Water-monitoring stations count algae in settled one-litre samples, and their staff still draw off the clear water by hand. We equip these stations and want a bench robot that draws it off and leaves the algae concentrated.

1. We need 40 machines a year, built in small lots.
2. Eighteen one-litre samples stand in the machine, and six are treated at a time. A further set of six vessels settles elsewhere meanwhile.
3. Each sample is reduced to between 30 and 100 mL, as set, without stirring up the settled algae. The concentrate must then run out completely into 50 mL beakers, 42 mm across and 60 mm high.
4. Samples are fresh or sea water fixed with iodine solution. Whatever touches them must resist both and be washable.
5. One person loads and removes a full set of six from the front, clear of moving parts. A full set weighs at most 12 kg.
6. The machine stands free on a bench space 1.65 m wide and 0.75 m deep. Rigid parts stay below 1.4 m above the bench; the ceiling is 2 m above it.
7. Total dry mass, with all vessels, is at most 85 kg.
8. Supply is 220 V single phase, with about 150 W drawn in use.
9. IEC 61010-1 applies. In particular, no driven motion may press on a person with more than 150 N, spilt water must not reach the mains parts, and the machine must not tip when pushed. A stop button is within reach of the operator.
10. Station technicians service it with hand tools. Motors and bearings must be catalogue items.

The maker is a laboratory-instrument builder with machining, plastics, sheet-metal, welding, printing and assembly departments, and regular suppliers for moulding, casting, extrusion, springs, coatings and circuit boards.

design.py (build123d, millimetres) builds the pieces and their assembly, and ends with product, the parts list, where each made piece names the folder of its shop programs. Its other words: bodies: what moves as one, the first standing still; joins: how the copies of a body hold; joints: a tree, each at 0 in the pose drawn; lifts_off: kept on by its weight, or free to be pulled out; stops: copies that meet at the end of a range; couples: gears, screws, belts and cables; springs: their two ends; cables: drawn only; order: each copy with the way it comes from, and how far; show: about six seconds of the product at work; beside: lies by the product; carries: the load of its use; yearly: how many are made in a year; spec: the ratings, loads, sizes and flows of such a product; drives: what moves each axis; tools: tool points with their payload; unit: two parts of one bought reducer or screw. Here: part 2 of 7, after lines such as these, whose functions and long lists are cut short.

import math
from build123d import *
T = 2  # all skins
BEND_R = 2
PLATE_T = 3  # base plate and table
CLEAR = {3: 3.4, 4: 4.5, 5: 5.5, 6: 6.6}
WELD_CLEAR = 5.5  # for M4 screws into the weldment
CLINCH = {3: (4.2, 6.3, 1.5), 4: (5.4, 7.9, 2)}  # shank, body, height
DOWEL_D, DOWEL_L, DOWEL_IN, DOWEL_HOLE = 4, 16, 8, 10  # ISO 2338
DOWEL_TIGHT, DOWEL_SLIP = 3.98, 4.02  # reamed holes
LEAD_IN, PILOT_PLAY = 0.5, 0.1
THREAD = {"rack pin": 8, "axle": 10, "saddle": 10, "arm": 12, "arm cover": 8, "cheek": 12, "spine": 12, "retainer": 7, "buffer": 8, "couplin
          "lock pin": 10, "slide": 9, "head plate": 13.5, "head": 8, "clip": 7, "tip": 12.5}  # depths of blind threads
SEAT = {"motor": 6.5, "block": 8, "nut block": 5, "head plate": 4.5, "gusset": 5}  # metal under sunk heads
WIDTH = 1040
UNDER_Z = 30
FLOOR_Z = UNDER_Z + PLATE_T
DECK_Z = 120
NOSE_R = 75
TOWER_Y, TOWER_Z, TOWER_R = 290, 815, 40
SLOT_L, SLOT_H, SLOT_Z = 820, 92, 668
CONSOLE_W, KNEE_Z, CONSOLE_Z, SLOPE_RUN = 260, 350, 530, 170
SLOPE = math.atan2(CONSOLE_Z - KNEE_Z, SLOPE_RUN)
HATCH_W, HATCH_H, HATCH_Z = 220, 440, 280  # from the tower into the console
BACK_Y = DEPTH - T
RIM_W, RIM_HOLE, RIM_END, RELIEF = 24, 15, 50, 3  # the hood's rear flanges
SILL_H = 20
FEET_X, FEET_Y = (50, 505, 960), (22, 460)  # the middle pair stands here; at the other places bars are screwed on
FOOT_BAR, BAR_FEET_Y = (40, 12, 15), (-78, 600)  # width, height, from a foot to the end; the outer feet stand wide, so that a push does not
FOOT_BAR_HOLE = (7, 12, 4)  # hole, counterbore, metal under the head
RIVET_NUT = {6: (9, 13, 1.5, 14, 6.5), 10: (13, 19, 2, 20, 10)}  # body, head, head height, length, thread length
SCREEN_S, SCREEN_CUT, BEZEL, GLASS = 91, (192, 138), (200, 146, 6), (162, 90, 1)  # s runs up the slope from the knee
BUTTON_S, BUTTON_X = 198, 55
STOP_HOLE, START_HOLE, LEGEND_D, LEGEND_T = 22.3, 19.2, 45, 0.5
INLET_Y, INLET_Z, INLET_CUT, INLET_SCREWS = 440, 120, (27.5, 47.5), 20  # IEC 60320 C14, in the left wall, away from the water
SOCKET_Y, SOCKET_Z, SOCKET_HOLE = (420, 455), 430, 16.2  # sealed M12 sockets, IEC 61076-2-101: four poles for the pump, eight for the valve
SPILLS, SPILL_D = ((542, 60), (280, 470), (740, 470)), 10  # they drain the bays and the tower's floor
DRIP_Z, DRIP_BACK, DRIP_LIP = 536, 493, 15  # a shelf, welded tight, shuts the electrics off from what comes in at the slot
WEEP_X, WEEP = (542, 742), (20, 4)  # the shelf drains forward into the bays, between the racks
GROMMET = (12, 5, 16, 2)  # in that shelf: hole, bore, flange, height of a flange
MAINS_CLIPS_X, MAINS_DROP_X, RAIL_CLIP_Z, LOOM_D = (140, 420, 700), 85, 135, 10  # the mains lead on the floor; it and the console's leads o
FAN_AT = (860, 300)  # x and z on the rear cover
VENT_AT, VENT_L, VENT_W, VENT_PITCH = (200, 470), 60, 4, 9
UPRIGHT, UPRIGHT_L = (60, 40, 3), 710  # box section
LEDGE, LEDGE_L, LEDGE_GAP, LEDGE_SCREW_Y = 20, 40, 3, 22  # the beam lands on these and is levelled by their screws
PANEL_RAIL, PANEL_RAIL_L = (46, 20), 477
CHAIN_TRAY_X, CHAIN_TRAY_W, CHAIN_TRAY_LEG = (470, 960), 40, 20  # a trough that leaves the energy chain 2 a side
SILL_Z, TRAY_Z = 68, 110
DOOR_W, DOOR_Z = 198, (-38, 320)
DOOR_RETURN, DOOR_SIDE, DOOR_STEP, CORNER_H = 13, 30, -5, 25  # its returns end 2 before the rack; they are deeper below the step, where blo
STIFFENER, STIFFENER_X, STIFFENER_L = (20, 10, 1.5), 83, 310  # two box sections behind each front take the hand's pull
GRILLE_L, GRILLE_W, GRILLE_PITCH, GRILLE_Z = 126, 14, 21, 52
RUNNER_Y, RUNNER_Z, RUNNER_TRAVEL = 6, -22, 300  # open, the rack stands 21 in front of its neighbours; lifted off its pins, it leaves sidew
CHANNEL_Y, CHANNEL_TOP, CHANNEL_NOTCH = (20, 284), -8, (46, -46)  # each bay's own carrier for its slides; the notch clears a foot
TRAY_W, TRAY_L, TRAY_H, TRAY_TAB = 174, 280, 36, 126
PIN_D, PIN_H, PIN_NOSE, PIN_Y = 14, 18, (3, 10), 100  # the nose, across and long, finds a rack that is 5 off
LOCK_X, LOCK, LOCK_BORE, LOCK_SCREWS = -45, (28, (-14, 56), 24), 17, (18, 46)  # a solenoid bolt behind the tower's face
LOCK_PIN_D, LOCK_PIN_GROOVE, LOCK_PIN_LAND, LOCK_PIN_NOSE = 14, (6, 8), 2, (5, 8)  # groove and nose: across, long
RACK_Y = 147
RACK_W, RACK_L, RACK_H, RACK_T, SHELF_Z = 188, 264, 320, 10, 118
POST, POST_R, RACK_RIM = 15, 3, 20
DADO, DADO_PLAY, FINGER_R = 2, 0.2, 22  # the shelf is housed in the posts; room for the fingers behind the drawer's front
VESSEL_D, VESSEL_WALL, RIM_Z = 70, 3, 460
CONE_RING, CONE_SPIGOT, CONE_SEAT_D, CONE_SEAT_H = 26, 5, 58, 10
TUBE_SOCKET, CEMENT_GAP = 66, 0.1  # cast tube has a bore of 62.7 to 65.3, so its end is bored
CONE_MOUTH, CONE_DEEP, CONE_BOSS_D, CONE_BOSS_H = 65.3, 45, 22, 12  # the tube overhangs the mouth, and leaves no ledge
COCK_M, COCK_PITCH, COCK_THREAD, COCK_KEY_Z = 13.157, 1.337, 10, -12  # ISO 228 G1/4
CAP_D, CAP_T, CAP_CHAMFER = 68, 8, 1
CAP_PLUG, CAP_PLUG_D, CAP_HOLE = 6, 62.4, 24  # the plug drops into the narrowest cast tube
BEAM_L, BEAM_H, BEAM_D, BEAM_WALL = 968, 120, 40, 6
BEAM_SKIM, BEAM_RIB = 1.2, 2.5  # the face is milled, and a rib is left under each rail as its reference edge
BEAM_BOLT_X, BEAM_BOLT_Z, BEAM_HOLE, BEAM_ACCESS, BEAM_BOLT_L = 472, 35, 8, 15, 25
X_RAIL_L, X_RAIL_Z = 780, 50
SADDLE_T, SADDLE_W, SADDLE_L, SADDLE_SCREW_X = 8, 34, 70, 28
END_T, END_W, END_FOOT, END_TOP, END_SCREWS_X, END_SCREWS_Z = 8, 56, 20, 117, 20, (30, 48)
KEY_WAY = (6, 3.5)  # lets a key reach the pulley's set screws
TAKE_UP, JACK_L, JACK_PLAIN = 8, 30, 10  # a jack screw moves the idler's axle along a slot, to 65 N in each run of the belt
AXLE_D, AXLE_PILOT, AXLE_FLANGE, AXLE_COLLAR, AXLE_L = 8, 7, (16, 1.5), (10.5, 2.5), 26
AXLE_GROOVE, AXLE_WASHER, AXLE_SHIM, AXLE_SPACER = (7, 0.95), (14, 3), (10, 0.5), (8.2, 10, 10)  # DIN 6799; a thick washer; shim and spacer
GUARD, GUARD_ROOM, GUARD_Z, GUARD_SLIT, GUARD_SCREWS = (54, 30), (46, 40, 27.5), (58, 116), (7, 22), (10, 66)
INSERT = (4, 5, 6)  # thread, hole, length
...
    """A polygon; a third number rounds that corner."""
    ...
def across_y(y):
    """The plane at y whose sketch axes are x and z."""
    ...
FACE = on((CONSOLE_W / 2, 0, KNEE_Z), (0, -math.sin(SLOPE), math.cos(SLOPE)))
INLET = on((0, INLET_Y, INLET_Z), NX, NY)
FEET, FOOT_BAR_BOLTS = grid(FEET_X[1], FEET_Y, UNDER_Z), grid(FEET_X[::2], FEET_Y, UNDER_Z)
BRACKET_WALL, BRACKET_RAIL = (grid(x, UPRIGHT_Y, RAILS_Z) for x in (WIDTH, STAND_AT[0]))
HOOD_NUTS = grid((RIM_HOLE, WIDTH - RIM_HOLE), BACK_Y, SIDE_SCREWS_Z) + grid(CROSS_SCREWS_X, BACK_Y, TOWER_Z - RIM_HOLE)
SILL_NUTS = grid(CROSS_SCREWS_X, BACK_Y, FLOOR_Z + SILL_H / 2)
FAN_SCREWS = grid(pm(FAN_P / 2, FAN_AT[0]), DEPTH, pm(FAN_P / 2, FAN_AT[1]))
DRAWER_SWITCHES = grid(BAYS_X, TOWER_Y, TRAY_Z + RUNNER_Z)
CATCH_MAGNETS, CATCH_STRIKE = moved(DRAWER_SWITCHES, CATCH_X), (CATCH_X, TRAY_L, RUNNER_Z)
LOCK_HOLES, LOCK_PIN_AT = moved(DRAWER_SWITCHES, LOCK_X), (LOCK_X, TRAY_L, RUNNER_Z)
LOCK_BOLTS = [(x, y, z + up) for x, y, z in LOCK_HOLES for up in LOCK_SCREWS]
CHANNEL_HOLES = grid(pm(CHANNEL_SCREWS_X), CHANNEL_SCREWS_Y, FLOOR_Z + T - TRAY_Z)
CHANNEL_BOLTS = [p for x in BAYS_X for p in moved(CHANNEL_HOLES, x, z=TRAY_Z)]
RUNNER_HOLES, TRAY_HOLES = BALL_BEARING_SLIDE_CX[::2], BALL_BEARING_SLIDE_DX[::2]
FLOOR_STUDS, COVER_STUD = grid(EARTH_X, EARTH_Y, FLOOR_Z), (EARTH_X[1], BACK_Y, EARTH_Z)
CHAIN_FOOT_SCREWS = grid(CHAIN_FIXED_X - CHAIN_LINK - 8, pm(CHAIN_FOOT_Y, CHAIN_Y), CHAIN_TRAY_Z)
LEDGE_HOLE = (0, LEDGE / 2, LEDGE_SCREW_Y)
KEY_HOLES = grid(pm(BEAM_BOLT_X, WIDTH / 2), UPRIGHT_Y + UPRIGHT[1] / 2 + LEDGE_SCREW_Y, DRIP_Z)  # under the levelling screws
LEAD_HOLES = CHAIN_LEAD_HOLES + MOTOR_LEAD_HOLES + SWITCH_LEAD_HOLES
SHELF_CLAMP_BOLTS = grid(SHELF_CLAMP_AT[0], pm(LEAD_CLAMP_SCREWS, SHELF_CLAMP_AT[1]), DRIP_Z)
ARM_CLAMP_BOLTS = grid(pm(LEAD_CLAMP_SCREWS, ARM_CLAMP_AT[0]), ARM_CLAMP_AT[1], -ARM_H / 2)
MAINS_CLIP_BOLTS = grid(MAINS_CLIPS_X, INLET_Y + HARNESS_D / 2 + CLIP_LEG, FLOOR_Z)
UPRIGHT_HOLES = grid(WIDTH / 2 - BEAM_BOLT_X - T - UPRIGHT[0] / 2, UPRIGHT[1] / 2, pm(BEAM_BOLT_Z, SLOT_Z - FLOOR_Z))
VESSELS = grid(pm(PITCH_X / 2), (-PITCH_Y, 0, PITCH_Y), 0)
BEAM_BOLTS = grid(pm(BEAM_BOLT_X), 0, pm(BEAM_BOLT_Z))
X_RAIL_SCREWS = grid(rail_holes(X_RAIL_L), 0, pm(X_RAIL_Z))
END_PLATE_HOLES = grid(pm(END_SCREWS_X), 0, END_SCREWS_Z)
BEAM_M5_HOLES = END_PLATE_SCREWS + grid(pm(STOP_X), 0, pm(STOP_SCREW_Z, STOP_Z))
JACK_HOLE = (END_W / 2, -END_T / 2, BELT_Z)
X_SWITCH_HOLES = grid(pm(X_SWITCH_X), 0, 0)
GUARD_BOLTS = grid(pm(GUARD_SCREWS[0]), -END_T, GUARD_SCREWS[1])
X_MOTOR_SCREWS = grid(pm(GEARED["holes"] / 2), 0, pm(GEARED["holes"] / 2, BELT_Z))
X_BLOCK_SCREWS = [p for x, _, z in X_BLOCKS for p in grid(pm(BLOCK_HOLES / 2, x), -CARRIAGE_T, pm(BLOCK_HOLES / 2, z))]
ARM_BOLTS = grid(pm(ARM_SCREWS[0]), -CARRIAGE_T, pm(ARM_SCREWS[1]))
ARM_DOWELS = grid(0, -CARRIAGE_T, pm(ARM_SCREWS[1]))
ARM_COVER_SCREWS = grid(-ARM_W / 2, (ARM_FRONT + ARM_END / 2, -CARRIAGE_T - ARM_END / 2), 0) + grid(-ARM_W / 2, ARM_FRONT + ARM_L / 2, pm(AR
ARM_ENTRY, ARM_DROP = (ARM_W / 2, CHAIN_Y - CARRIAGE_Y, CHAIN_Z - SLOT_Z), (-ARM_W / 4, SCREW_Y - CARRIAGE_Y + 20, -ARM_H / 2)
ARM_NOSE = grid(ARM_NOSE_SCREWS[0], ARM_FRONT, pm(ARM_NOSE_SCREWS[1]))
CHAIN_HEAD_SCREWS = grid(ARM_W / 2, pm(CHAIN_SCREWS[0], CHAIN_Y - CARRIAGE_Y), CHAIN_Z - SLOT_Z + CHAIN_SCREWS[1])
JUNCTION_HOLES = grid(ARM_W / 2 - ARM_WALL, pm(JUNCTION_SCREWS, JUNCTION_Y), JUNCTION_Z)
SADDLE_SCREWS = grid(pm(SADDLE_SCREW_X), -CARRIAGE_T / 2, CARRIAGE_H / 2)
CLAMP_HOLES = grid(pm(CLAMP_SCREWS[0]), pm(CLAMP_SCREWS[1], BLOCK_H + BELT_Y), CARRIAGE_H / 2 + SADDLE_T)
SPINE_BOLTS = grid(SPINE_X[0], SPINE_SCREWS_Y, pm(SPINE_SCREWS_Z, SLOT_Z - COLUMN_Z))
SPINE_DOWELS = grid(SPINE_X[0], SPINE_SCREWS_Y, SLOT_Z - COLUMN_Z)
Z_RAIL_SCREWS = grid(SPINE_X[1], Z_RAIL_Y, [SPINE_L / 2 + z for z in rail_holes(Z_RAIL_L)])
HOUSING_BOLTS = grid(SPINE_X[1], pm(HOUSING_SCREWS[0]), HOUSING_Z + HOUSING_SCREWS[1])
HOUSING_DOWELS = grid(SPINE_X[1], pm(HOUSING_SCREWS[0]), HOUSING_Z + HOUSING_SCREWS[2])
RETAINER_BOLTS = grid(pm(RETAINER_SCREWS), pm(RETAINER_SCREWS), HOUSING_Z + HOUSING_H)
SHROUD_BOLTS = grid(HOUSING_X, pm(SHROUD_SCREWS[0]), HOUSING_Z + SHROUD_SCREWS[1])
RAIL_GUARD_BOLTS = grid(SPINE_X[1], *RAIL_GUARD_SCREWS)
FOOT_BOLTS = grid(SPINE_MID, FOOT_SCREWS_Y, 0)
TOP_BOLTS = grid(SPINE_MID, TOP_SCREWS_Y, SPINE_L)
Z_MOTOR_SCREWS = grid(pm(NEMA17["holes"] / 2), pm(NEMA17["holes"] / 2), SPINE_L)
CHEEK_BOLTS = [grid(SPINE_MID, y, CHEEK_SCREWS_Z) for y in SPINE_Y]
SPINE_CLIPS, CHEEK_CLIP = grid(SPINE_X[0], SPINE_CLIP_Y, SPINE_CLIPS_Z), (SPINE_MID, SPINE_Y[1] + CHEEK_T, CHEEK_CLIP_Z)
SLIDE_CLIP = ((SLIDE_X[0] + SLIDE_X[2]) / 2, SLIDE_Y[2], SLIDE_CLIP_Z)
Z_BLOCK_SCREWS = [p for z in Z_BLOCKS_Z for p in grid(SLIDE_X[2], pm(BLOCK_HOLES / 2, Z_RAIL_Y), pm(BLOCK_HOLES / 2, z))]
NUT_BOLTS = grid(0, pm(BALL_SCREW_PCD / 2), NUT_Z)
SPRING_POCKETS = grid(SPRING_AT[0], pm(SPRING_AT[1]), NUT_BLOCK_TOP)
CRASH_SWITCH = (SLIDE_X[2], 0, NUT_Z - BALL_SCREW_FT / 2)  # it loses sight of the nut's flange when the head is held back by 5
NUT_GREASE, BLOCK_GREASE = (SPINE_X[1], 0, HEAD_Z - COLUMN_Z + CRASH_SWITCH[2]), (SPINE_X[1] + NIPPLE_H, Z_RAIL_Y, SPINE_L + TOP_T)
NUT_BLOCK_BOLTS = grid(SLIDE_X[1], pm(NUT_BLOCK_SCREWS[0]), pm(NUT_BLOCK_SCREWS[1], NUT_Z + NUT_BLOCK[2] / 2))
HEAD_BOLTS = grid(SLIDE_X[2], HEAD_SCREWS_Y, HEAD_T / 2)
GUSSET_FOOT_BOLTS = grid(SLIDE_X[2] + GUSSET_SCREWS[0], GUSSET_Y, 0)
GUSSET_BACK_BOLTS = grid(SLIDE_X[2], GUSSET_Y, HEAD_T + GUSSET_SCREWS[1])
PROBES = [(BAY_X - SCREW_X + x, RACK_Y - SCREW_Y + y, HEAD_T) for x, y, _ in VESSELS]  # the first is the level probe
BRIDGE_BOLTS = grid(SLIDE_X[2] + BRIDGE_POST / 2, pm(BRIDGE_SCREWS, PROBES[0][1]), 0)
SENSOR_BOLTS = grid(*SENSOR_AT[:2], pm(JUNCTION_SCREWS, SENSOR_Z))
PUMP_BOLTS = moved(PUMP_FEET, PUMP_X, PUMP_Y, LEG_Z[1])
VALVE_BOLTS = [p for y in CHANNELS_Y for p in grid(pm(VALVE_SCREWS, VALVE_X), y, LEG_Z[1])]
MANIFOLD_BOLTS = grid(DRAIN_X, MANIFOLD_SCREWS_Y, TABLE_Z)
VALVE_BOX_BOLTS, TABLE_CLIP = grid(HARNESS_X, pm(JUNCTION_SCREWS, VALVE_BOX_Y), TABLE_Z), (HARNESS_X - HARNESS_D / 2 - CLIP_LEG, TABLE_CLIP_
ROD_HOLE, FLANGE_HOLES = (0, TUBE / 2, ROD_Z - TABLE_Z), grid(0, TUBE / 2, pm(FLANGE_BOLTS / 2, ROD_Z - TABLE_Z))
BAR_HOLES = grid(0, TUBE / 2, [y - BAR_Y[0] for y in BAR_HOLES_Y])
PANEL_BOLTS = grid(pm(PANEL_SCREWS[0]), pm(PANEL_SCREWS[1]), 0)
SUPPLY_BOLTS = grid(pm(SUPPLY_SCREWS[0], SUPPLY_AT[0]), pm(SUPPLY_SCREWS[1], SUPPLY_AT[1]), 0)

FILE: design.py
DRIVER_BOLTS = [p for x, y in DRIVER_AT for p in grid(pm(DRIVER_SCREWS, x), y, 0)]
DIN_BOLTS = grid(pm(DIN_SCREWS, DIN_AT[0]), DIN_AT[1], 0)
BOARD_BOLTS = grid(pm(BOARD_HOLES[0], BOARD_AT[0]), pm(BOARD_HOLES[1], BOARD_AT[1]), 0)


def column_to_arm(points):
    return moved(points, SCREW_X - ARM_X, SCREW_Y - CARRIAGE_Y, COLUMN_Z - SLOT_Z)


def arm_to_column(points):
    return moved(points, ARM_X - SCREW_X, CARRIAGE_Y - SCREW_Y, SLOT_Z - COLUMN_Z)


# ======== housing: one TIG weldment, its outside seams ground flush
def console_outline(x, bottom):
    """What lies under the console's skin."""
    knee, brow = KNEE_Z - T * math.tan(math.pi / 4 - SLOPE / 2), SLOPE_RUN + T * math.tan(SLOPE / 2)
    return outline(Plane.YZ.offset(x), (T, bottom), (TOWER_Y, bottom), (TOWER_Y, CONSOLE_Z - T), (brow, CONSOLE_Z - T, BEND_R), (T, knee, BEND_R))


def make_base_plate():
    with BuildPart() as plate:
        extrude(outline(Plane.XY.offset(UNDER_Z), (T, T), (WIDTH - T, T, NOSE_R - T), (WIDTH - T, BACK_Y), (T, BACK_Y)), PLATE_T, dir=PZ)
        drill(FEET, NZ, RIVET_NUT[10][0], PLATE_T)
        drill(FOOT_BAR_BOLTS, NZ, RIVET_NUT[6][0], PLATE_T)
        drill(FLOOR_STUDS, PZ, 4, PLATE_T)
        drill(moved(CHANNEL_BOLTS, z=-T) + MAINS_CLIP_BOLTS, PZ, CLINCH[4][0], PLATE_T)
        drill([(x, y, FLOOR_Z) for x, y in SPILLS], PZ, SPILL_D, PLATE_T)
    return plate.part


def make_front_skin():
    with BuildPart() as skin:
        extrude(folded(Plane.XY.offset(UNDER_Z), (WIDTH, TOWER_Y), (WIDTH, 0), (0, 0), radius=NOSE_R - T), DECK_Z - UNDER_Z, dir=PZ)
        extrude(folded(Plane.YZ, (0, DECK_Z), (0, KNEE_Z), (SLOPE_RUN, CONSOLE_Z), (TOWER_Y, CONSOLE_Z)), CONSOLE_W, dir=PX)
        block(BAY_EDGES, (0, T), (SILL_Z, DECK_Z), Mode.SUBTRACT)
        with BuildSketch(Plane(FACE)):
            with Locations((0, SCREEN_S)):
                RectangleRounded(*SCREEN_CUT, 2)
            with Locations((-BUTTON_X, BUTTON_S)):
                Circle(STOP_HOLE / 2)
            with Locations((BUTTON_X, BUTTON_S)):
                Circle(START_HOLE / 2)
        extrude(amount=-T, mode=Mode.SUBTRACT)
    return skin.part


def make_hood():
    rim_z, rim_x, root = (FLOOR_Z + SILL_H + RELIEF, TOWER_Z - RIM_END), (RIM_END, WIDTH - RIM_END), BACK_Y - 4 * T
    with BuildPart() as hood:
        extrude(folded(across_y(TOWER_Y), (0, UNDER_Z), (0, TOWER_Z), (WIDTH, TOWER_Z), (WIDTH, UNDER_Z), radius=TOWER_R - T), BACK_Y - TOWER_Y, dir=PY)
        extrude(console_outline(0, UNDER_Z), T, dir=PX)
        block((0, WIDTH), (root, BACK_Y), (rim_z[0] - RELIEF, rim_z[1] + RELIEF), Mode.SUBTRACT)
        block((rim_x[0] - RELIEF, rim_x[1] + RELIEF), (root, BACK_Y), (TOWER_Z - T, TOWER_Z), Mode.SUBTRACT)
        extrude(folded(Plane.XY.offset(rim_z[0]), (0, root), (0, BACK_Y), (RIM_W, BACK_Y)), rim_z[1] - rim_z[0], dir=PZ)
        extrude(folded(Plane.XY.offset(rim_z[0]), (WIDTH - RIM_W, BACK_Y), (WIDTH, BACK_Y), (WIDTH, root)), rim_z[1] - rim_z[0], dir=PZ)
        extrude(folded(Plane.YZ.offset(rim_x[0]), (root, TOWER_Z), (BACK_Y, TOWER_Z), (BACK_Y, TOWER_Z - RIM_W)), rim_x[1] - rim_x[0], dir=PX)
        drill(HOOD_NUTS, PY, CLINCH[4][0], T)
        drill(grid(WIDTH, SOCKET_Y, SOCKET_Z), PX, SOCKET_HOLE, T)
        drill(BRACKET_WALL, PX, RIVET_NUT[6][0], T)
        with BuildSketch(Plane(INLET)):
            RectangleRounded(*INLET_CUT, 1)
            with GridLocations(2 * INLET_SCREWS, 1, 2, 1):
                Circle(CLEAR[3] / 2)
        extrude(amount=-T, mode=Mode.SUBTRACT)
    return hood.part


def make_tower_front():
    with BuildPart() as front:
        extrude(outline(across_y(TOWER_Y), (T, FLOOR_Z), (WIDTH - T, FLOOR_Z), (WIDTH - T, TOWER_Z - T, TOWER_R - T), (T, TOWER_Z - T, TOWER_R - T)), T, dir=PY)
        with BuildSketch(across_y(TOWER_Y)):
            with Locations((WIDTH / 2, SLOT_Z)):
                SlotOverall(SLOT_L, SLOT_H)
            with Locations((CONSOLE_W / 2, HATCH_Z)):
                RectangleRounded(HATCH_W, HATCH_H, 15)
            with Locations(*[(x, DRIP_Z + WEEP[1] / 2) for x in WEEP_X]):
                SlotOverall(*WEEP)
        extrude(amount=-T, mode=Mode.SUBTRACT)
        drill(DRAWER_SWITCHES, NY, 8.4, T)
        drill(CATCH_MAGNETS, NY, CLEAR[4], T)
        drill(LOCK_HOLES, NY, LOCK_BORE, T)
        drill(LOCK_BOLTS, NY, WELD_CLEAR, T)
    return front.part


def make_console_side():
    with BuildPart() as side:
        extrude(console_outline(0, FLOOR_Z), T, dir=PX)
    return side.part


def make_left_deck():
    with BuildPart() as deck:
        extrude(folded(across_y(T), (CONSOLE_W, DECK_Z), (BAY_EDGES[0], DECK_Z), (BAY_EDGES[0], FLOOR_Z)), TOWER_Y - T, dir=PY)
    return deck.part


def make_right_deck():
    with BuildPart() as deck:
        extrude(folded(across_y(T), (BAY_EDGES[1], FLOOR_Z), (BAY_EDGES[1], DECK_Z), (WIDTH, DECK_Z)), TOWER_Y - T, dir=PY)
        extrude(outline(Plane.XY, (0, T), (WIDTH - T, T, NOSE_R - T), (WIDTH - T, TOWER_Y), (0, TOWER_Y)), CONSOLE_Z, dir=PZ, mode=Mode.INTERSECT)
    return deck.part


def make_beam_ledge():
    with BuildPart() as ledge:
        Box(LEDGE, LEDGE, LEDGE_L, align=UP)
        drill([LEDGE_HOLE], PY, 6, LEDGE)
    return ledge.part


def box_tube(w, h, wall, length, radius=0):
    """Box section along z from 0."""
    with BuildPart() as tube:
        with BuildSketch():
            RectangleRounded(w, h, radius) if radius else Rectangle(w, h)
            Rectangle(w - 2 * wall, h - 2 * wall, mode=Mode.SUBTRACT)
        extrude(amount=length)
    return tube.part


def make_upright():
    with BuildPart() as upright:  # drilled through both walls, so that one piece serves both sides
        add(box_tube(*UPRIGHT, UPRIGHT_L))
        drill(UPRIGHT_HOLES, PY, RIVET_NUT[6][0], UPRIGHT[1])
        drill(grid(-UPRIGHT[0] / 2, 0, [z - FLOOR_Z for z in RAILS_Z]), NX, RIVET_NUT[6][0], UPRIGHT[2])  # the right one holds the stand's bracket
    return upright.part


def make_panel_rail():
    half, deep = PANEL_RAIL[0] / 2, PANEL_RAIL[1]
    with BuildPart() as rail:
        extrude(folded(Plane.XY, (-half, 0), (-half, deep), (half, deep), (half, 0)), PANEL_RAIL_L, dir=PZ)
        drill(grid(0, deep, (*pm(PANEL_SCREWS[1], PANEL_Z - FLOOR_Z), RAIL_CLIP_Z - FLOOR_Z)), PY, CLINCH[4][0], T)
    return rail.part


def make_drip_shelf():
    low = DRIP_Z - T
    with BuildPart() as shelf:  # welded from below to the tower's face and sides, and round the uprights; its lip stands 5 from the rear cover
        extrude(folded(Plane.YZ.offset(T), (DRIP_BACK, low + DRIP_LIP), (DRIP_BACK, low), (TOWER_Y + T, low)), WIDTH - 2 * T, dir=PX)
        for x in (UPRIGHT_X, WIDTH - UPRIGHT_X):
            block(pm(UPRIGHT[0] / 2, x), pm(UPRIGHT[1] / 2, UPRIGHT_Y), (low, DRIP_Z), Mode.SUBTRACT)
        drill(LEAD_HOLES + KEY_HOLES, PZ, GROMMET[0], T)
        drill(SHELF_CLAMP_BOLTS, PZ, CLINCH[4][0], T)
    return shelf.part


def make_chain_tray():
    (front, back), low, high = pm(CHAIN_TRAY_W / 2, CHAIN_Y), CHAIN_TRAY_Z - T, CHAIN_TRAY_Z - T + CHAIN_TRAY_LEG
    with BuildPart() as tray:
        extrude(folded(Plane.YZ.offset(CHAIN_TRAY_X[0]), (back, high), (back, low), (front, low), (front, high)), CHAIN_TRAY_X[1] - CHAIN_TRAY_X[0], dir=PX)
        drill(CHAIN_FOOT_SCREWS, PZ, CLINCH[4][0], T)
    return tray.part


def make_rear_sill():
    with BuildPart() as sill:
        block((T, WIDTH - T), (BACK_Y - T, BACK_Y), (FLOOR_Z, FLOOR_Z + SILL_H))
        drill(SILL_NUTS, PY, CLINCH[4][0], T)
    return sill.part


def make_foot_bar():
    (w, high, end), (hole, sink, seat) = FOOT_BAR, FOOT_BAR_HOLE
    with BuildPart() as bar:  # its top lies on z = 0; a foot is screwed into each end
        block(pm(w / 2), (BAR_FEET_Y[0] - end, BAR_FEET_Y[1] + end), (-high, 0))
        fillet(bar.edges().filter_by(Axis.Z), 10)
        drill(grid(0, BAR_FEET_Y, 0), PZ, 10, high)
        drill(grid(0, FEET_Y, -high), NZ, hole, high)
        drill(grid(0, FEET_Y, -high), NZ, sink, high - seat)
    return bar.part


def make_rear_cover():
    with BuildPart() as cover:
        extrude(outline(across_y(BACK_Y), (0, UNDER_Z, 2), (WIDTH, UNDER_Z, 2), (WIDTH, TOWER_Z, TOWER_R), (0, TOWER_Z, TOWER_R)), T, dir=PY)
        drill(moved(HOOD_NUTS + SILL_NUTS, y=T), PY, WELD_CLEAR, T)
        drill(FAN_SCREWS, PY, CLEAR[4], T)
        drill([COVER_STUD], NY, 4, T)
        with BuildSketch(across_y(BACK_Y)):  # air comes in at the fan and leaves under the drip shelf at the other end
            with Locations(FAN_AT):
                with GridLocations(1, VENT_PITCH, 1, 7):
                    SlotOverall(VENT_L, VENT_W)
            with Locations(VENT_AT):
                with GridLocations(VENT_L + 10, VENT_PITCH, 2, 7):
                    SlotOverall(VENT_L, VENT_W)
        extrude(amount=-T, mode=Mode.SUBTRACT)
    return cover.part


def make_electrics_panel():
    with BuildPart() as panel:
        with BuildSketch():
            RectangleRounded(PANEL_W, PANEL_H, 5)
        extrude(amount=-T)
        drill(PANEL_BOLTS, PZ, WELD_CLEAR, T)
        drill(SUPPLY_BOLTS, PZ, CLEAR[4], T)
        drill(DRIVER_BOLTS + DIN_BOLTS, PZ, CLINCH[4][0], T)
        drill(BOARD_BOLTS, PZ, CLINCH[3][0], T)
    return panel.part


def make_interface_board():
    with BuildPart() as board:
        with BuildSketch():
            RectangleRounded(*BOARD[:2], 2)
            with GridLocations(2 * BOARD_HOLES[0], 2 * BOARD_HOLES[1], 2, 2):
                Circle(1.6, mode=Mode.SUBTRACT)
        extrude(amount=BOARD[2])
    return board.part


# ======== drawers, racks and vessels
def make_slide_channel():
    half, floor = CHANNEL_W / 2, FLOOR_Z - TRAY_Z
    with BuildPart() as channel:  # screwed down after welding; its wide holes let the drawer's front be set true
        extrude(folded(across_y(CHANNEL_Y[0]), (half, CHANNEL_TOP), (half, floor), (-half, floor), (-half, CHANNEL_TOP)), CHANNEL_Y[1] - CHANNEL_Y[0], dir=PY)
        block(pm(half), (CHANNEL_Y[0], CHANNEL_NOTCH[0]), (floor, CHANNEL_NOTCH[1]), Mode.SUBTRACT)
        drill(grid(half, [RUNNER_Y + y for y in RUNNER_HOLES], RUNNER_Z), PX, CLINCH[4][0], CHANNEL_W)
        drill(CHANNEL_HOLES, PZ, WELD_CLEAR, T)
    return channel.part


def make_drawer_front():
    half, (low, high), corner, taper = DOOR_W / 2, DOOR_Z, T + BEND_R, DOOR_SIDE - DOOR_RETURN
    with BuildPart() as front:
        extrude(folded(Plane.XY.offset(low), (half, DOOR_SIDE), (half, 0), (-half, 0), (-half, DOOR_SIDE)), high - low - corner, dir=PZ)
        relief = outline(Plane.YZ, (DOOR_SIDE, DOOR_STEP), (DOOR_SIDE, high), (DOOR_RETURN, high), (DOOR_RETURN, DOOR_STEP + taper, 10))
        extrude(relief, half, both=True, mode=Mode.SUBTRACT)  # the rack leaves this way
        extrude(folded(Plane.YZ.offset(corner - half), (0, low), (0, high), (DOOR_RETURN, high)), DOOR_W - 2 * corner, dir=PX)
        with BuildSketch(Plane.XZ):
            with Locations((0, GRILLE_Z)):
                with GridLocations(1, GRILLE_PITCH, 1, 3):
                    RectangleRounded(GRILLE_L, GRILLE_W, 3)
        extrude(amount=-T, mode=Mode.SUBTRACT)
    return front.part


def make_front_stiffener():
    return box_tube(*STIFFENER, STIFFENER_L)


def make_drawer_corner():
    with BuildPart() as corner:
        Box(*DOOR_CORNER, align=UP)
    return corner.part


def make_drawer_tray():
    half, corner = TRAY_W / 2, T + BEND_R
    with BuildPart() as tray:  # the switch in the tower looks at its rear flange
        extrude(folded(across_y(T), (-half, -TRAY_H), (-half, 0), (half, 0), (half, -TRAY_H)), TRAY_L - T - corner, dir=PY)
        extrude(folded(Plane.YZ.offset(-TRAY_TAB / 2), (T, 0), (TRAY_L, 0), (TRAY_L, -TRAY_H)), TRAY_TAB, dir=PX)
        drill(grid(half, [RUNNER_Y + y for y in TRAY_HOLES], RUNNER_Z), PX, CLINCH[4][0], TRAY_W)
        drill(grid(0, pm(PIN_Y, RACK_Y), 0), PZ, CLEAR[4], T)
        drill([CATCH_STRIKE, LOCK_PIN_AT], PY, CLEAR[4], T)
    return tray.part


def make_rack_pin():
    with BuildPart() as pin:
        drum(PIN_D, 0, PIN_H - PIN_NOSE[1])
        with Locations((0, 0, PIN_H)):
            Cone(PIN_D / 2, PIN_NOSE[0] / 2, PIN_NOSE[1], align=DOWN)
        tap([(0, 0, 0)], NZ, 4, THREAD["rack pin"])
    return pin.part


LOCK_PIN_L = BOLT_Y + LOCK_PIN_GROOVE[1] / 2 + LOCK_PIN_LAND + LOCK_PIN_NOSE[1]


def make_lock_pin():
    with BuildPart() as pin:  # its nose lifts the bolt as the drawer shuts, and the bolt drops into the groove
        drum(LOCK_PIN_D, 0, LOCK_PIN_L - LOCK_PIN_NOSE[1])
        with Locations((0, 0, LOCK_PIN_L)):
            Cone(LOCK_PIN_D / 2, LOCK_PIN_NOSE[0] / 2, LOCK_PIN_NOSE[1], align=DOWN)
        with BuildSketch(Plane.XZ):
            with Locations((LOCK_PIN_GROOVE[0] / 2, BOLT_Y)):
                Rectangle(LOCK_PIN_D, LOCK_PIN_GROOVE[1], align=(Align.MIN, Align.CENTER))
        revolve(axis=Axis.Z, mode=Mode.SUBTRACT)
        tap([(0, 0, 0)], NZ, 4, THREAD["lock pin"])
    return pin.part


def rack_plate(notch=(POST, POST)):
    """The outline that all three plates share, notched for the posts."""
    with BuildSketch() as plate:
        Rectangle(RACK_W, RACK_L)
        with GridLocations(RACK_W, RACK_L, 2, 2):
            RectangleRounded(2 * notch[0], 2 * notch[1], POST_R, mode=Mode.SUBTRACT)
    return plate.sketch


def make_rack_foot():
    with BuildPart() as plate:  # open at both sides, so that beakers slide in under the spouts
        extrude(rack_plate(), RACK_T)
        with BuildSketch():
            with GridLocations(RACK_W, 1, 2, 1):
                RectangleRounded(RACK_W - 2 * RACK_RIM, RACK_L - 2 * RACK_RIM, 15)
            with Locations((0, -PIN_Y)):
                Circle(PIN_D / 2 + 0.25)
            with Locations((0, PIN_Y)):
                SlotOverall(PIN_D + 3, PIN_D + 0.5, rotation=90)
        extrude(amount=RACK_T, mode=Mode.SUBTRACT)
    return plate.part


def make_rack_shelf():
    with BuildPart() as plate:
        extrude(rack_plate((POST + POST_R, POST - DADO)), RACK_T)
        drill(VESSELS, NZ, CONE_SEAT_D + 1, RACK_T)
    return plate.part


def make_rack_top():
    with BuildPart() as plate:
        extrude(rack_plate(), RACK_T)
        drill(VESSELS, NZ, VESSEL_D + 1, RACK_T)
        drill(grid(0, pm(RACK_L / 2), 0), NZ, 2 * FINGER_R, RACK_T)
    return plate.part


def make_rack_post():
    with BuildPart() as post:
        with BuildSketch():
            RectangleRounded(POST, POST, POST_R)
        extrude(amount=RACK_H)
        block(pm(POST / 2), (POST / 2 - DADO, POST / 2), (SHELF_Z - RACK_T, SHELF_Z + DADO_PLAY), Mode.SUBTRACT)
    return post.part


def make_vessel_tube():
    with BuildPart() as tube:  # 1.06 litres with its cone
        drum(VESSEL_D, 0, VESSEL_L)
        drum(VESSEL_D - 2 * VESSEL_WALL, 0, VESSEL_L, Mode.SUBTRACT)
        drill([(0, 0, 0)], NZ, TUBE_SOCKET, CONE_SPIGOT + CEMENT_GAP, LEAD_IN)
    return tube.part


SPIGOT_R, CONE_TOP = TUBE_SOCKET / 2 - CEMENT_GAP, CONE_RING + CONE_SPIGOT
CONE_OUTSIDE = [(CONE_BOSS_D / 2, CONE_END), (CONE_BOSS_D / 2, CONE_END + CONE_BOSS_H), (CONE_SEAT_D / 2, -CONE_SEAT_H + 4), (CONE_SEAT_D / 2, 0), (VESSEL_D / 2, 0),
                (VESSEL_D / 2, CONE_RING), (SPIGOT_R, CONE_RING), (SPIGOT_R, CONE_TOP)]


def make_vessel_cone():
    with BuildPart() as cone:
        with BuildSketch(Plane.XZ):
            Polygon(*CONE_OUTSIDE, (CONE_MOUTH / 2, CONE_TOP), (COCK_M / 2, CONE_TOP - CONE_DEEP), (COCK_M / 2, CONE_END), align=None)
        revolve(axis=Axis.Z)
    return cone.part


def make_vessel_cap():
    with BuildPart() as cap:
        drum(CAP_D, 0, CAP_T)
        drum(CAP_PLUG_D, -CAP_PLUG, 0)
        rims = cap.edges().filter_by(GeomType.CIRCLE).sort_by(Axis.Z)
        chamfer([rims[0], rims[-1]], CAP_CHAMFER)
        drum(CAP_HOLE, -CAP_PLUG, CAP_T, Mode.SUBTRACT)
    return cap.part


# ======== X axis
def make_x_beam():
    with BuildPart() as beam:
        block(pm(BEAM_L / 2), (0, BEAM_BACK), pm(BEAM_H / 2))
        block(pm(BEAM_L / 2), (BEAM_FACE, BEAM_BACK - BEAM_WALL), pm(BEAM_H / 2 - BEAM_WALL), Mode.SUBTRACT)
        for rib in RIBS_Z:
            block(pm(X_RAIL_L / 2), (-BEAM_SKIM, 0), rib)
        drill(X_RAIL_SCREWS, NY, 4, BEAM_FACE)
        drill(BEAM_M5_HOLES, NY, 5, BEAM_FACE)
        drill(X_SWITCH_HOLES, NY, 8, BEAM_FACE)  # M8 x 1
        drill(moved(X_SWITCH_HOLES, y=BEAM_BACK), PY, BUSH[0], BEAM_WALL)
        drill(BEAM_BOLTS, NY, BEAM_HOLE, BEAM_FACE)  # wide, so that the beam can be levelled
        drill(moved(BEAM_BOLTS, y=BEAM_BACK), PY, BEAM_ACCESS, BEAM_WALL)  # the bolts go in through these
    return beam.part


def end_plate():
    with BuildPart() as plate:
        extrude(outline(Plane.XZ, (-END_W / 2, END_FOOT, 3), (END_W / 2, END_FOOT, 3), (END_W / 2, END_TOP, 3), (-END_W / 2, END_TOP, 3)), END_T, dir=NY)
        drill(END_PLATE_HOLES, PY, CLEAR[5], END_T)
        drill(GUARD_BOLTS, NY, CLEAR[4], END_T)
    return plate.part


def make_x_motor_plate():
    with BuildPart() as plate:  # the gearbox's face has the holes of NEMA 17
        add(end_plate())
        drill([(0, 0, BELT_Z)], PY, GEARED["pilot"] + PILOT_PLAY, END_T, LEAD_IN)
        drill(X_MOTOR_SCREWS, PY, CLEAR[3], END_T)
        block((-END_W / 2, 0), (-END_T, KEY_WAY[1] - END_T), pm(KEY_WAY[0] / 2, BELT_Z), Mode.SUBTRACT)
    return plate.part


def make_idler_plate():
    with BuildPart() as plate:  # the axle's screw and the jack screw are reached from behind, over the beam
        add(end_plate())
        with BuildSketch(Plane.XZ):
            with Locations((0, BELT_Z)):
                SlotCenterToCenter(TAKE_UP, AXLE_D + PILOT_PLAY)
        extrude(amount=END_T, mode=Mode.SUBTRACT)
        drill([JACK_HOLE], PX, 4, END_W / 2)
        drill([JACK_HOLE], PX, CLEAR[4], JACK_PLAIN)
    return plate.part


def make_pulley_guard():
    (w, deep), (room, room_high, room_deep), (low, high) = GUARD, GUARD_ROOM, GUARD_Z
    with BuildPart() as guard:  # it keeps fingers from where the belt runs on; one piece serves both ends
        extrude(outline(across_y(-END_T), (-w / 2, low, 3), (w / 2, low, 3), (w / 2, high, 3), (-w / 2, high, 3)), deep, dir=NY)
        chamfer(guard.edges().group_by(Axis.Y)[0], LEAD_IN)
        block(pm(room / 2), (-END_T - room_deep, -END_T), pm(room_high / 2, BELT_Z), Mode.SUBTRACT)
        for z in pm(PULLEY_R - 1, BELT_Z):
            block(pm(w / 2), (-END_T - GUARD_SLIT[1], -END_T), pm(GUARD_SLIT[0] / 2, z), Mode.SUBTRACT)
        drill(GUARD_BOLTS, PY, INSERT[1], INSERT[2] + 2)
    return guard.part


AXLE_R, GROOVE_Z = AXLE_D / 2 - 0.005, AXLE_COLLAR[1] + AXLE_SHIM[1] + 20.1
AXLE_OUTSIDE = [(AXLE_R - 0.01 - LEAD_IN, -AXLE_PILOT), (AXLE_R - 0.01, LEAD_IN - AXLE_PILOT), (AXLE_R - 0.01, 0), (AXLE_FLANGE[0] / 2, 0), (AXLE_FLANGE[0] / 2, AXLE_FLANGE[1]),
                (AXLE_COLLAR[0] / 2, AXLE_FLANGE[1]), (AXLE_COLLAR[0] / 2, AXLE_COLLAR[1]), (AXLE_R, AXLE_COLLAR[1]), (AXLE_R, AXLE_L - LEAD_IN), (AXLE_R - LEAD_IN, AXLE_L)]


def make_idler_axle():
    with BuildPart() as axle:
        with BuildSketch(Plane.XZ):
            Polygon((0, -AXLE_PILOT), *AXLE_OUTSIDE, (0, AXLE_L), align=None)
            with Locations((AXLE_GROOVE[0] / 2, GROOVE_Z)):
                Rectangle(2, AXLE_GROOVE[1], align=Align.MIN, mode=Mode.SUBTRACT)
        revolve(axis=Axis.Z)
        tap([(0, 0, -AXLE_PILOT)], NZ, 4, THREAD["axle"])
    return axle.part


def make_stop_block():
    w, deep, h = STOP_SIZE
    with BuildPart() as stop:
        block(pm(w / 2), (-deep, 0), pm(h / 2))
        drill(grid(0, 0, pm(STOP_SCREW_Z)), PY, CLEAR[5], deep)
        drill([(w / 2, STOP_Y, 0)], PX, 4, w)
    return stop.part


def make_carriage_plate():
    with BuildPart() as plate:
        with BuildSketch(Plane.XZ):
            RectangleRounded(CARRIAGE_W, CARRIAGE_H, 3)
        extrude(amount=CARRIAGE_T)
        drill(X_BLOCK_SCREWS, NY, CLEAR[4], CARRIAGE_T)
        drill(ARM_BOLTS, NY, CLEAR[6], CARRIAGE_T)
        dowel_seats(ARM_DOWELS, NY, CARRIAGE_T)
        tap(SADDLE_SCREWS, PZ, 4, THREAD["saddle"])
    return plate.part


def make_belt_saddle():
    with BuildPart() as saddle:
        block(pm(SADDLE_L / 2), (-CARRIAGE_T, SADDLE_W - CARRIAGE_T), (CARRIAGE_H / 2, CARRIAGE_H / 2 + SADDLE_T))
        drill(SADDLE_SCREWS, NZ, CLEAR[4], SADDLE_T)
        drill(CLAMP_HOLES, PZ, 4, SADDLE_T)
    return saddle.part

def make_arm():
    with BuildPart() as arm:
        block(pm(ARM_W / 2), (ARM_FRONT, -CARRIAGE_T), pm(ARM_H / 2))
        with BuildSketch(Plane.YZ.offset(-ARM_W / 2)):  # the leads run in this pocket
            with Locations((ARM_FRONT + ARM_L / 2, 0)):
                RectangleRounded(ARM_L - 2 * ARM_END, ARM_H - 2 * ARM_WALL, ARM_R)
        extrude(amount=ARM_W - ARM_WALL, mode=Mode.SUBTRACT)
        drill([ARM_ENTRY], PX, ENTRY_BUSH[0], ARM_WALL)
        drill(ARM_CLAMP_BOLTS, NZ, CLEAR[4], ARM_WALL)
        drill([(*ARM_RISER, ARM_H / 2)], PZ, RISER_BUSH[0], ARM_WALL)
        drill([ARM_DROP], NZ, BUSH[0], ARM_WALL)
        drill(column_to_arm(SPINE_BOLTS), PX, CLEAR[6], ARM_WALL)
        dowel_seats(column_to_arm(SPINE_DOWELS), PX, ARM_WALL)
        drill(CHAIN_HEAD_SCREWS + moved(JUNCTION_HOLES, ARM_WALL), PX, 4, ARM_WALL)
        tap(ARM_BOLTS, PY, 6, THREAD["arm"])
        drill(ARM_DOWELS, PY, DOWEL_TIGHT, DOWEL_HOLE, LEAD_IN)
        tap(ARM_NOSE, NY, 4, THREAD["cheek"])
        tap(ARM_COVER_SCREWS, NX, 4, THREAD["arm cover"])
    return arm.part


def make_arm_cover():
    with BuildPart() as cover:
        block((-ARM_W / 2 - T, -ARM_W / 2), (ARM_FRONT, -CARRIAGE_T), pm(ARM_H / 2))
        drill(ARM_COVER_SCREWS, PX, CLEAR[4], T)
    return cover.part


def make_lead_clamp():
    across, long, high = LEAD_CLAMP
    with BuildPart() as half:  # two of them, face to face at z = 0, squeeze the sheaths of the chain's four leads
        with BuildSketch():
            RectangleRounded(across, long, 2)
        extrude(amount=-high)
        for x, d in zip(LEAD_ROW, CHAIN_LEADS):
            drill([(x, long / 2, 0)], PY, d - LEAD_SQUEEZE, long)
        drill(grid(pm(LEAD_CLAMP_SCREWS), 0, 0), PZ, CLEAR[4], high)
    return half.part


# ======== Z axis
def make_spine():
    thick = SPINE_X[1] - SPINE_X[0]
    with BuildPart() as spine:
        block(SPINE_X, SPINE_Y, (0, SPINE_L))
        drill(Z_RAIL_SCREWS, PX, 4, thick)
        drill(RAIL_GUARD_BOLTS, PX, 3, thick)
        drill(HOUSING_BOLTS, PX, CLEAR[5], thick)
        dowel_seats(HOUSING_DOWELS, PX, thick)
        drill([NUT_GREASE], PX, GREASE_D, thick)
        drill(grid(SPINE_X[1], 0, Z_SWITCH_Z), PX, 8, thick)  # M8 x 1
        drill(SPINE_BOLTS, NX, 6, thick)
        drill(SPINE_CLIPS, NX, 4, thick)
        drill(SPINE_DOWELS, NX, DOWEL_TIGHT, thick, LEAD_IN)
        tap(FOOT_BOLTS, NZ, 5, THREAD["spine"])
        tap(TOP_BOLTS, PZ, 5, THREAD["spine"])
        tap(CHEEK_BOLTS[0], NY, 4, THREAD["cheek"])
        tap(CHEEK_BOLTS[1], PY, 4, THREAD["cheek"])
    return spine.part


def make_front_cheek():
    with BuildPart() as cheek:  # its tongue covers the screw up to the coupling cover
        top, knee, heel = CHEEK_BACK
        tongue = (CHEEK_EDGE, SHROUD_Z, 3), (SPINE_X[0], SHROUD_Z, 3), (SPINE_X[0], CHEEK_Z[1], 6)
        extrude(outline(across_y(SPINE_Y[0]), (heel[0], CHEEK_Z[0], 3), (CHEEK_EDGE, CHEEK_Z[0], 3), *tongue, (*top, 3), (*knee, 40), (*heel, 10)), CHEEK_T, dir=NY)
        drill(CHEEK_BOLTS[0] + arm_to_column(ARM_NOSE), PY, CLEAR[4], CHEEK_T)
    return cheek.part


def make_rear_cheek():
    with BuildPart() as cheek:  # it stands on the arm
        top, knee, heel = CHEEK_BACK
        extrude(outline(across_y(SPINE_Y[1]), (knee[0], heel[1], 3), (CHEEK_EDGE, heel[1], 3), (CHEEK_EDGE, CHEEK_Z[1], 3), (*top, 3), (*knee, 40)), CHEEK_T, dir=PY)
        drill(CHEEK_BOLTS[1], NY, CLEAR[4], CHEEK_T)
        drill([CHEEK_CLIP], PY, 4, CHEEK_T)
    return cheek.part


def make_column_foot():
    with BuildPart() as foot:  # the 608 bearing floats in its bore
        extrude(outline(Plane.XY, (SPINE_X[0], FOOT_Y[0]), (FOOT_X, FOOT_Y[0], 3), (FOOT_X, FOOT_Y[1], 3), (SPINE_X[0], FOOT_Y[1])), FOOT_T, dir=NZ)
        drill([(0, 0, 0)], PZ, *FOOT_BORE, LEAD_IN)
        drill([(0, 0, 0)], PZ, FOOT_LIP, FOOT_T)
        drill(FOOT_BOLTS, PZ, CLEAR[5], FOOT_T)
        drill([(*FOOT_BUFFER, 0)], PZ, 4, FOOT_T)
    return foot.part


def make_bearing_housing():
    top = HOUSING_Z + HOUSING_H
    with BuildPart() as housing:
        extrude(outline(Plane.XY.offset(HOUSING_Z), (SPINE_X[1], -HOUSING_Y), (HOUSING_X, -HOUSING_Y, 3), (HOUSING_X, HOUSING_Y, 3), (SPINE_X[1], HOUSING_Y)), HOUSING_H, dir=PZ)
        ramp = outline(Plane.XZ, (HOUSING_X - HOUSING_RAMP, HOUSING_Z), (HOUSING_X, HOUSING_Z), (HOUSING_X, HOUSING_Z + HOUSING_RAMP))
        extrude(ramp, HOUSING_Y, both=True, mode=Mode.SUBTRACT)
        drill([(0, 0, top)], PZ, THRUST[1], top - THRUST_Z, LEAD_IN)
        drill([(0, 0, top)], PZ, RETAINER_HOLE, HOUSING_H)
        tap(RETAINER_BOLTS, PZ, 3, THREAD["retainer"])
        tap([(*HOUSING_BUFFER, HOUSING_Z)], NZ, 4, THREAD["buffer"])
        tap(HOUSING_BOLTS, NX, 5, THREAD["spine"])
        drill(HOUSING_DOWELS, NX, DOWEL_TIGHT, DOWEL_HOLE, LEAD_IN)
        tap(SHROUD_BOLTS, PX, 3, THREAD["coupling cover"])
    return housing.part


def make_bearing_retainer():
    with BuildPart() as retainer:
        with BuildSketch():
            RectangleRounded(*RETAINER[:2], 3)
            Circle(RETAINER_HOLE / 2, mode=Mode.SUBTRACT)
            with GridLocations(2 * RETAINER_SCREWS, 2 * RETAINER_SCREWS, 2, 2):
                Circle(CLEAR[3] / 2, mode=Mode.SUBTRACT)
        extrude(amount=RETAINER[2])
    return retainer.part


def make_z_motor_plate():
    with BuildPart() as plate:  # NEMA 17 face
        extrude(outline(Plane.XY.offset(SPINE_L), (SPINE_X[0], SPINE_Y[0]), (HOUSING_X, SPINE_Y[0], 3), (HOUSING_X, SPINE_Y[1], 3), (SPINE_X[0], SPINE_Y[1])), TOP_T, dir=PZ)
        drill([(0, 0, SPINE_L + TOP_T)], PZ, NEMA17["pilot"] + PILOT_PLAY, TOP_T, LEAD_IN)
        counterbore(Z_MOTOR_SCREWS, NZ, 3, TOP_T, SEAT["motor"])
        drill(TOP_BOLTS, NZ, CLEAR[5], TOP_T)
        drill([BLOCK_GREASE], PZ, GREASE_D, TOP_T)
    return plate.part


def make_coupling_cover():
    x, y = HOUSING_X + T, SHROUD_Y + T
    with BuildPart() as cover:
        extrude(folded(Plane.XY.offset(SHROUD_Z), (SPINE_X[1] + 0.5, y), (x, y), (x, -y), (SPINE_X[1] + 0.5, -y)), SPINE_L - SHROUD_Z - 0.5, dir=PZ)
        drill(SHROUD_BOLTS, NX, CLEAR[3], T)
    return cover.part


def make_rail_guard():
    (edge, toe), root = RAIL_GUARD, SPINE_X[1]
    with BuildPart() as guard:  # it carries the coupling cover's side on down to the foot; the blocks run over its flange
        extrude(folded(Plane.XY, (edge, SHROUD_Y), (root, SHROUD_Y), (root, toe)), SHROUD_Z - 0.5, dir=PZ)
        drill(RAIL_GUARD_BOLTS, NX, CLEAR[3], T)
    return guard.part


def make_z_slide():
    (pad, back, face), (y0, y1, y2), (z0, z1, z2) = SLIDE_X, SLIDE_Y, SLIDE_Z
    with BuildPart() as slide:
        extrude(outline(Plane.YZ.offset(back), (y0, z0, 3), (y2, z0), (y2, z2), (y1, z2), (y1, z1, 7), (y0, z1, 3)), face - back, dir=PX)
        block((pad, back), (y1, y2), (z0, z2))  # seat for the two blocks
        counterbore(Z_BLOCK_SCREWS, PX, 4, face - pad, SEAT["block"])
        counterbore(moved(NUT_BLOCK_BOLTS, face - back), PX, 4, face - back, SEAT["nut block"])
        counterbore(moved(HEAD_BOLTS, pad - face), NX, 5, face - pad, SEAT["head plate"])
        counterbore(moved(GUSSET_BACK_BOLTS, pad - face), NX, 4, face - pad, SEAT["gusset"])
        tap([SLIDE_CLIP], PY, 4, THREAD["clip"])
        drill([CRASH_SWITCH], PX, 8, face - back)  # M8 x 1
    return slide.part


def make_nut_block():
    back, half, high = NUT_BLOCK
    with BuildPart() as holder:
        block((back, SLIDE_X[1]), pm(half), (NUT_Z, NUT_Z + high))
        drill([(0, 0, NUT_Z)], NZ, BALL_SCREW_ND + PILOT_PLAY, high, LEAD_IN)
        drill(NUT_BOLTS, NZ, NUT_SLEEVE_HOLE, high)
        drill(SPRING_POCKETS, PZ, *SPRING_POCKET)
        tap(NUT_BLOCK_BOLTS, PX, 4, THREAD["slide"])
    return holder.part


def make_spring_plate():
    (back, front), half = SPRING_PLATE
    with BuildPart() as plate:  # seat of the springs, and the head's upper stop
        with BuildSketch():
            with Locations(((back + front) / 2, 0)):
                RectangleRounded(front - back, 2 * half, 2)
            SlotCenterPoint((back, 0), (0, 0), SPRING_PLATE_SLOT, mode=Mode.SUBTRACT)
        extrude(amount=SPRING_PLATE_T)
        drill(moved(NUT_BOLTS, z=-NUT_Z), NZ, 4, SPRING_PLATE_T)
    return plate.part


def make_head_spring():
    with BuildPart() as spring:  # a coil spring with closed ends, at its fitted length
        drum(SPRING_D, 0, SPRING_L)
        drum(SPRING_D - 2 * SPRING_WIRE, 0, SPRING_L, Mode.SUBTRACT)
    return spring.part


def make_head_plate():
    x = SLIDE_X[2]
    with BuildPart() as plate:
        extrude(outline(Plane.XY, (x, HEAD_Y[0], 2), (HEAD_X, HEAD_Y[0], HEAD_R), (HEAD_X, HEAD_Y[1], HEAD_R), (x, HEAD_Y[1], 2)), HEAD_T, dir=PZ)
        drill(PROBES, PZ, HOLDER_HOLE, HEAD_T)
        drill(GUSSET_FOOT_BOLTS + BRIDGE_BOLTS, NZ, CLEAR[4], HEAD_T)
        tap(HEAD_BOLTS, NX, 5, THREAD["head plate"])
    return plate.part


def make_head_gusset():
    foot, high, crown, toe = GUSSET
    with BuildPart() as gusset:
        extrude(outline(across_y(-GUSSET_T / 2), (0, 0), (foot, 0), (foot, toe), (crown, high), (0, high)), GUSSET_T, dir=PY)
        tap([(GUSSET_SCREWS[0], 0, 0)], NZ, 4, THREAD["head"])
        tap([(0, 0, GUSSET_SCREWS[1])], NX, 4, THREAD["slide"])
    return gusset.part


def make_probe_bridge():
    x, (probe_x, y, _), under = SLIDE_X[2], PROBES[0], BRIDGE_Z - HEAD_T
    with BuildPart() as bridge:
        corners = (x, HEAD_T), (x + BRIDGE_POST, HEAD_T), (x + BRIDGE_POST, under, 6), (BRIDGE_X, under), (BRIDGE_X, BRIDGE_Z), (x, BRIDGE_Z)
        extrude(outline(across_y(y - BRIDGE_W / 2), *corners), BRIDGE_W, dir=PY)
        drill([(probe_x, y, BRIDGE_Z)], PZ, HOLDER_HOLE, HEAD_T)
        tap(moved(BRIDGE_BOLTS, z=HEAD_T), NZ, 4, THREAD["head"])
        tap(SENSOR_BOLTS, PY, 4, THREAD["head"])
    return bridge.part


def make_probe_holder():
    with BuildPart() as holder:  # insulates the probe; its top face sets the tip's height, and a set screw keeps the probe down on it
        drum(HOLDER_D, 0, HOLDER_FLANGE)
        drum(HOLDER_M, -HOLDER_SHANK, 0)
        rims = holder.edges().filter_by(GeomType.CIRCLE).sort_by(Axis.Z)
        chamfer([rims[0], rims[-1]], HOLDER_CHAMFER)
        drum(HOLDER_BORE, -HOLDER_SHANK, HOLDER_FLANGE, Mode.SUBTRACT)
        drill([(HOLDER_D / 2, 0, HOLDER_FLANGE / 2)], PX, 3, HOLDER_D / 2)
    return holder.part


def make_holder_nut():
    with BuildPart() as nut:  # knurled, M10 x 1
        drum(HOLDER_NUT[0], 0, HOLDER_NUT[1])
        drum(HOLDER_M, 0, HOLDER_NUT[1], Mode.SUBTRACT)
    return nut.part


def probe(length):
    with BuildPart() as tube:
        drum(PROBE_D, PROBE_PILOT[1] - length, 0)
        chamfer(tube.edges().filter_by(GeomType.CIRCLE), (PROBE_D - PROBE_PILOT[0]) / 2)
        drum(PROBE_PILOT[0], -length, 0)
        drum(PROBE_D - 2 * PROBE_WALL, -length, 0, Mode.SUBTRACT)
    return tube.part


def make_probe():
    return probe(PROBE_L)


def make_level_probe():
    return probe(PROBE_L + BRIDGE_RISE)


def make_probe_tip():
    with BuildPart() as tip:
        drum(TIP_D, 0, TIP_L)
        chamfer(tip.edges().filter_by(GeomType.CIRCLE).sort_by(Axis.Z)[0], TIP_NOSE)
        drill([(0, 0, TIP_L)], PZ, PROBE_D, THREAD["tip"])
        drill([(0, 0, TIP_L)], PZ, TIP_BORE, TIP_SEAT)
        drill([(0, 0, TIP_L)], PZ, PROBE_D - 2 * PROBE_WALL, TIP_L - TIP_FLOOR)
        drill([(TIP_D / 2, 0, TIP_PORT[1])], PX, TIP_PORT[0], TIP_D)
    return tip.part


# ======== pump stand: one TIG weldment
LEG_L, LONG_L, CROSS_L, MAST_L, BAR_L = LEG_Z[1] - LEG_Z[0], STAND_L - 2 * TUBE, STAND_W - 2 * TUBE, MAST_Z - TABLE_Z, BAR_Y[1] - BAR_Y[0]
ROD_Y = (MAST_Y[0] - TUBE / 2 - ROD_OUT, MAST_Y[1] + TUBE / 2 + ROD_OUT)


def stand_tube(length):
    return box_tube(TUBE, TUBE, TUBE_WALL, length, TUBE_R)


def make_stand_leg():
    return stand_tube(LEG_L)


def make_long_rail():
    with BuildPart() as rail:  # one piece serves both sides; the left pair holds the bracket
        add(stand_tube(LONG_L))
        drill([(-TUBE / 2, 0, UPRIGHT_Y - STAND_AT[1] - TUBE)], NX, RIVET_NUT[6][0], TUBE_WALL)
    return rail.part


def make_stand_bracket():
    half, (edge, end) = (STAND_AT[0] - WIDTH) / 2 - RIVET_NUT[6][2], BRACKET
    with BuildPart() as bracket:  # it fits between the rivet nuts' heads, and its wide holes let body and stand be levelled
        section = folded(Plane.XY.offset(RAILS_Z[0] - end), (-half, -edge), (-half, edge), (half, edge), (half, -edge), radius=PLATE_T, thick=PLATE_T)
        extrude(section, RAILS_Z[1] - RAILS_Z[0] + 2 * end, dir=PZ)
        drill(grid(half, 0, RAILS_Z), PX, BEAM_HOLE, 2 * half)
    return bracket.part


def make_cross_rail():
    return stand_tube(CROSS_L)


def make_mast_post():
    with BuildPart() as post:
        add(stand_tube(MAST_L))
        drill([ROD_HOLE], PY, ROD_HOLE_D, TUBE)
        drill(FLANGE_HOLES, PY, SLEEVE_HOLE, TUBE)
    return post.part


def make_mast_bar():
    with BuildPart() as bar:  # six bulkhead unions in it anchor the arches
        add(stand_tube(BAR_L))
        drill(BAR_HOLES, PY, BULKHEAD_HOLE, TUBE)
    return bar.part


def make_stand_table():
    with BuildPart() as table:
        with BuildSketch(Plane.XY.offset(LEG_Z[1])):
            RectangleRounded(STAND_W, STAND_L, TUBE_R, align=Align.MIN)
        extrude(amount=PLATE_T)
        drill(grid(DRAIN_X, CHANNELS_Y, TABLE_Z), PZ, DRAIN_HOLE, PLATE_T)
        drill(MANIFOLD_BOLTS, PZ, CLEAR[4], PLATE_T)
        drill(VALVE_BOLTS, NZ, CLEAR[3], PLATE_T)
        drill(PUMP_BOLTS, NZ, CLEAR[4], PLATE_T)
        drill([*VALVE_BOX_BOLTS, TABLE_CLIP], PZ, CLINCH[4][0], PLATE_T)
    return table.part


def make_guide_rod():
    with BuildPart() as rod:
        drum(ROD_D, 0, ROD_Y[1] - ROD_Y[0])
    return rod.part


# ======== standard parts
def hexagon(across, z0, z1, mode=Mode.ADD):
    with BuildSketch(Plane.XY.offset(z0)) as shape:
        RegularPolygon(across / 2, 6, major_radius=False)
    extrude(shape.sketch, z1 - z0, dir=PZ, mode=mode)
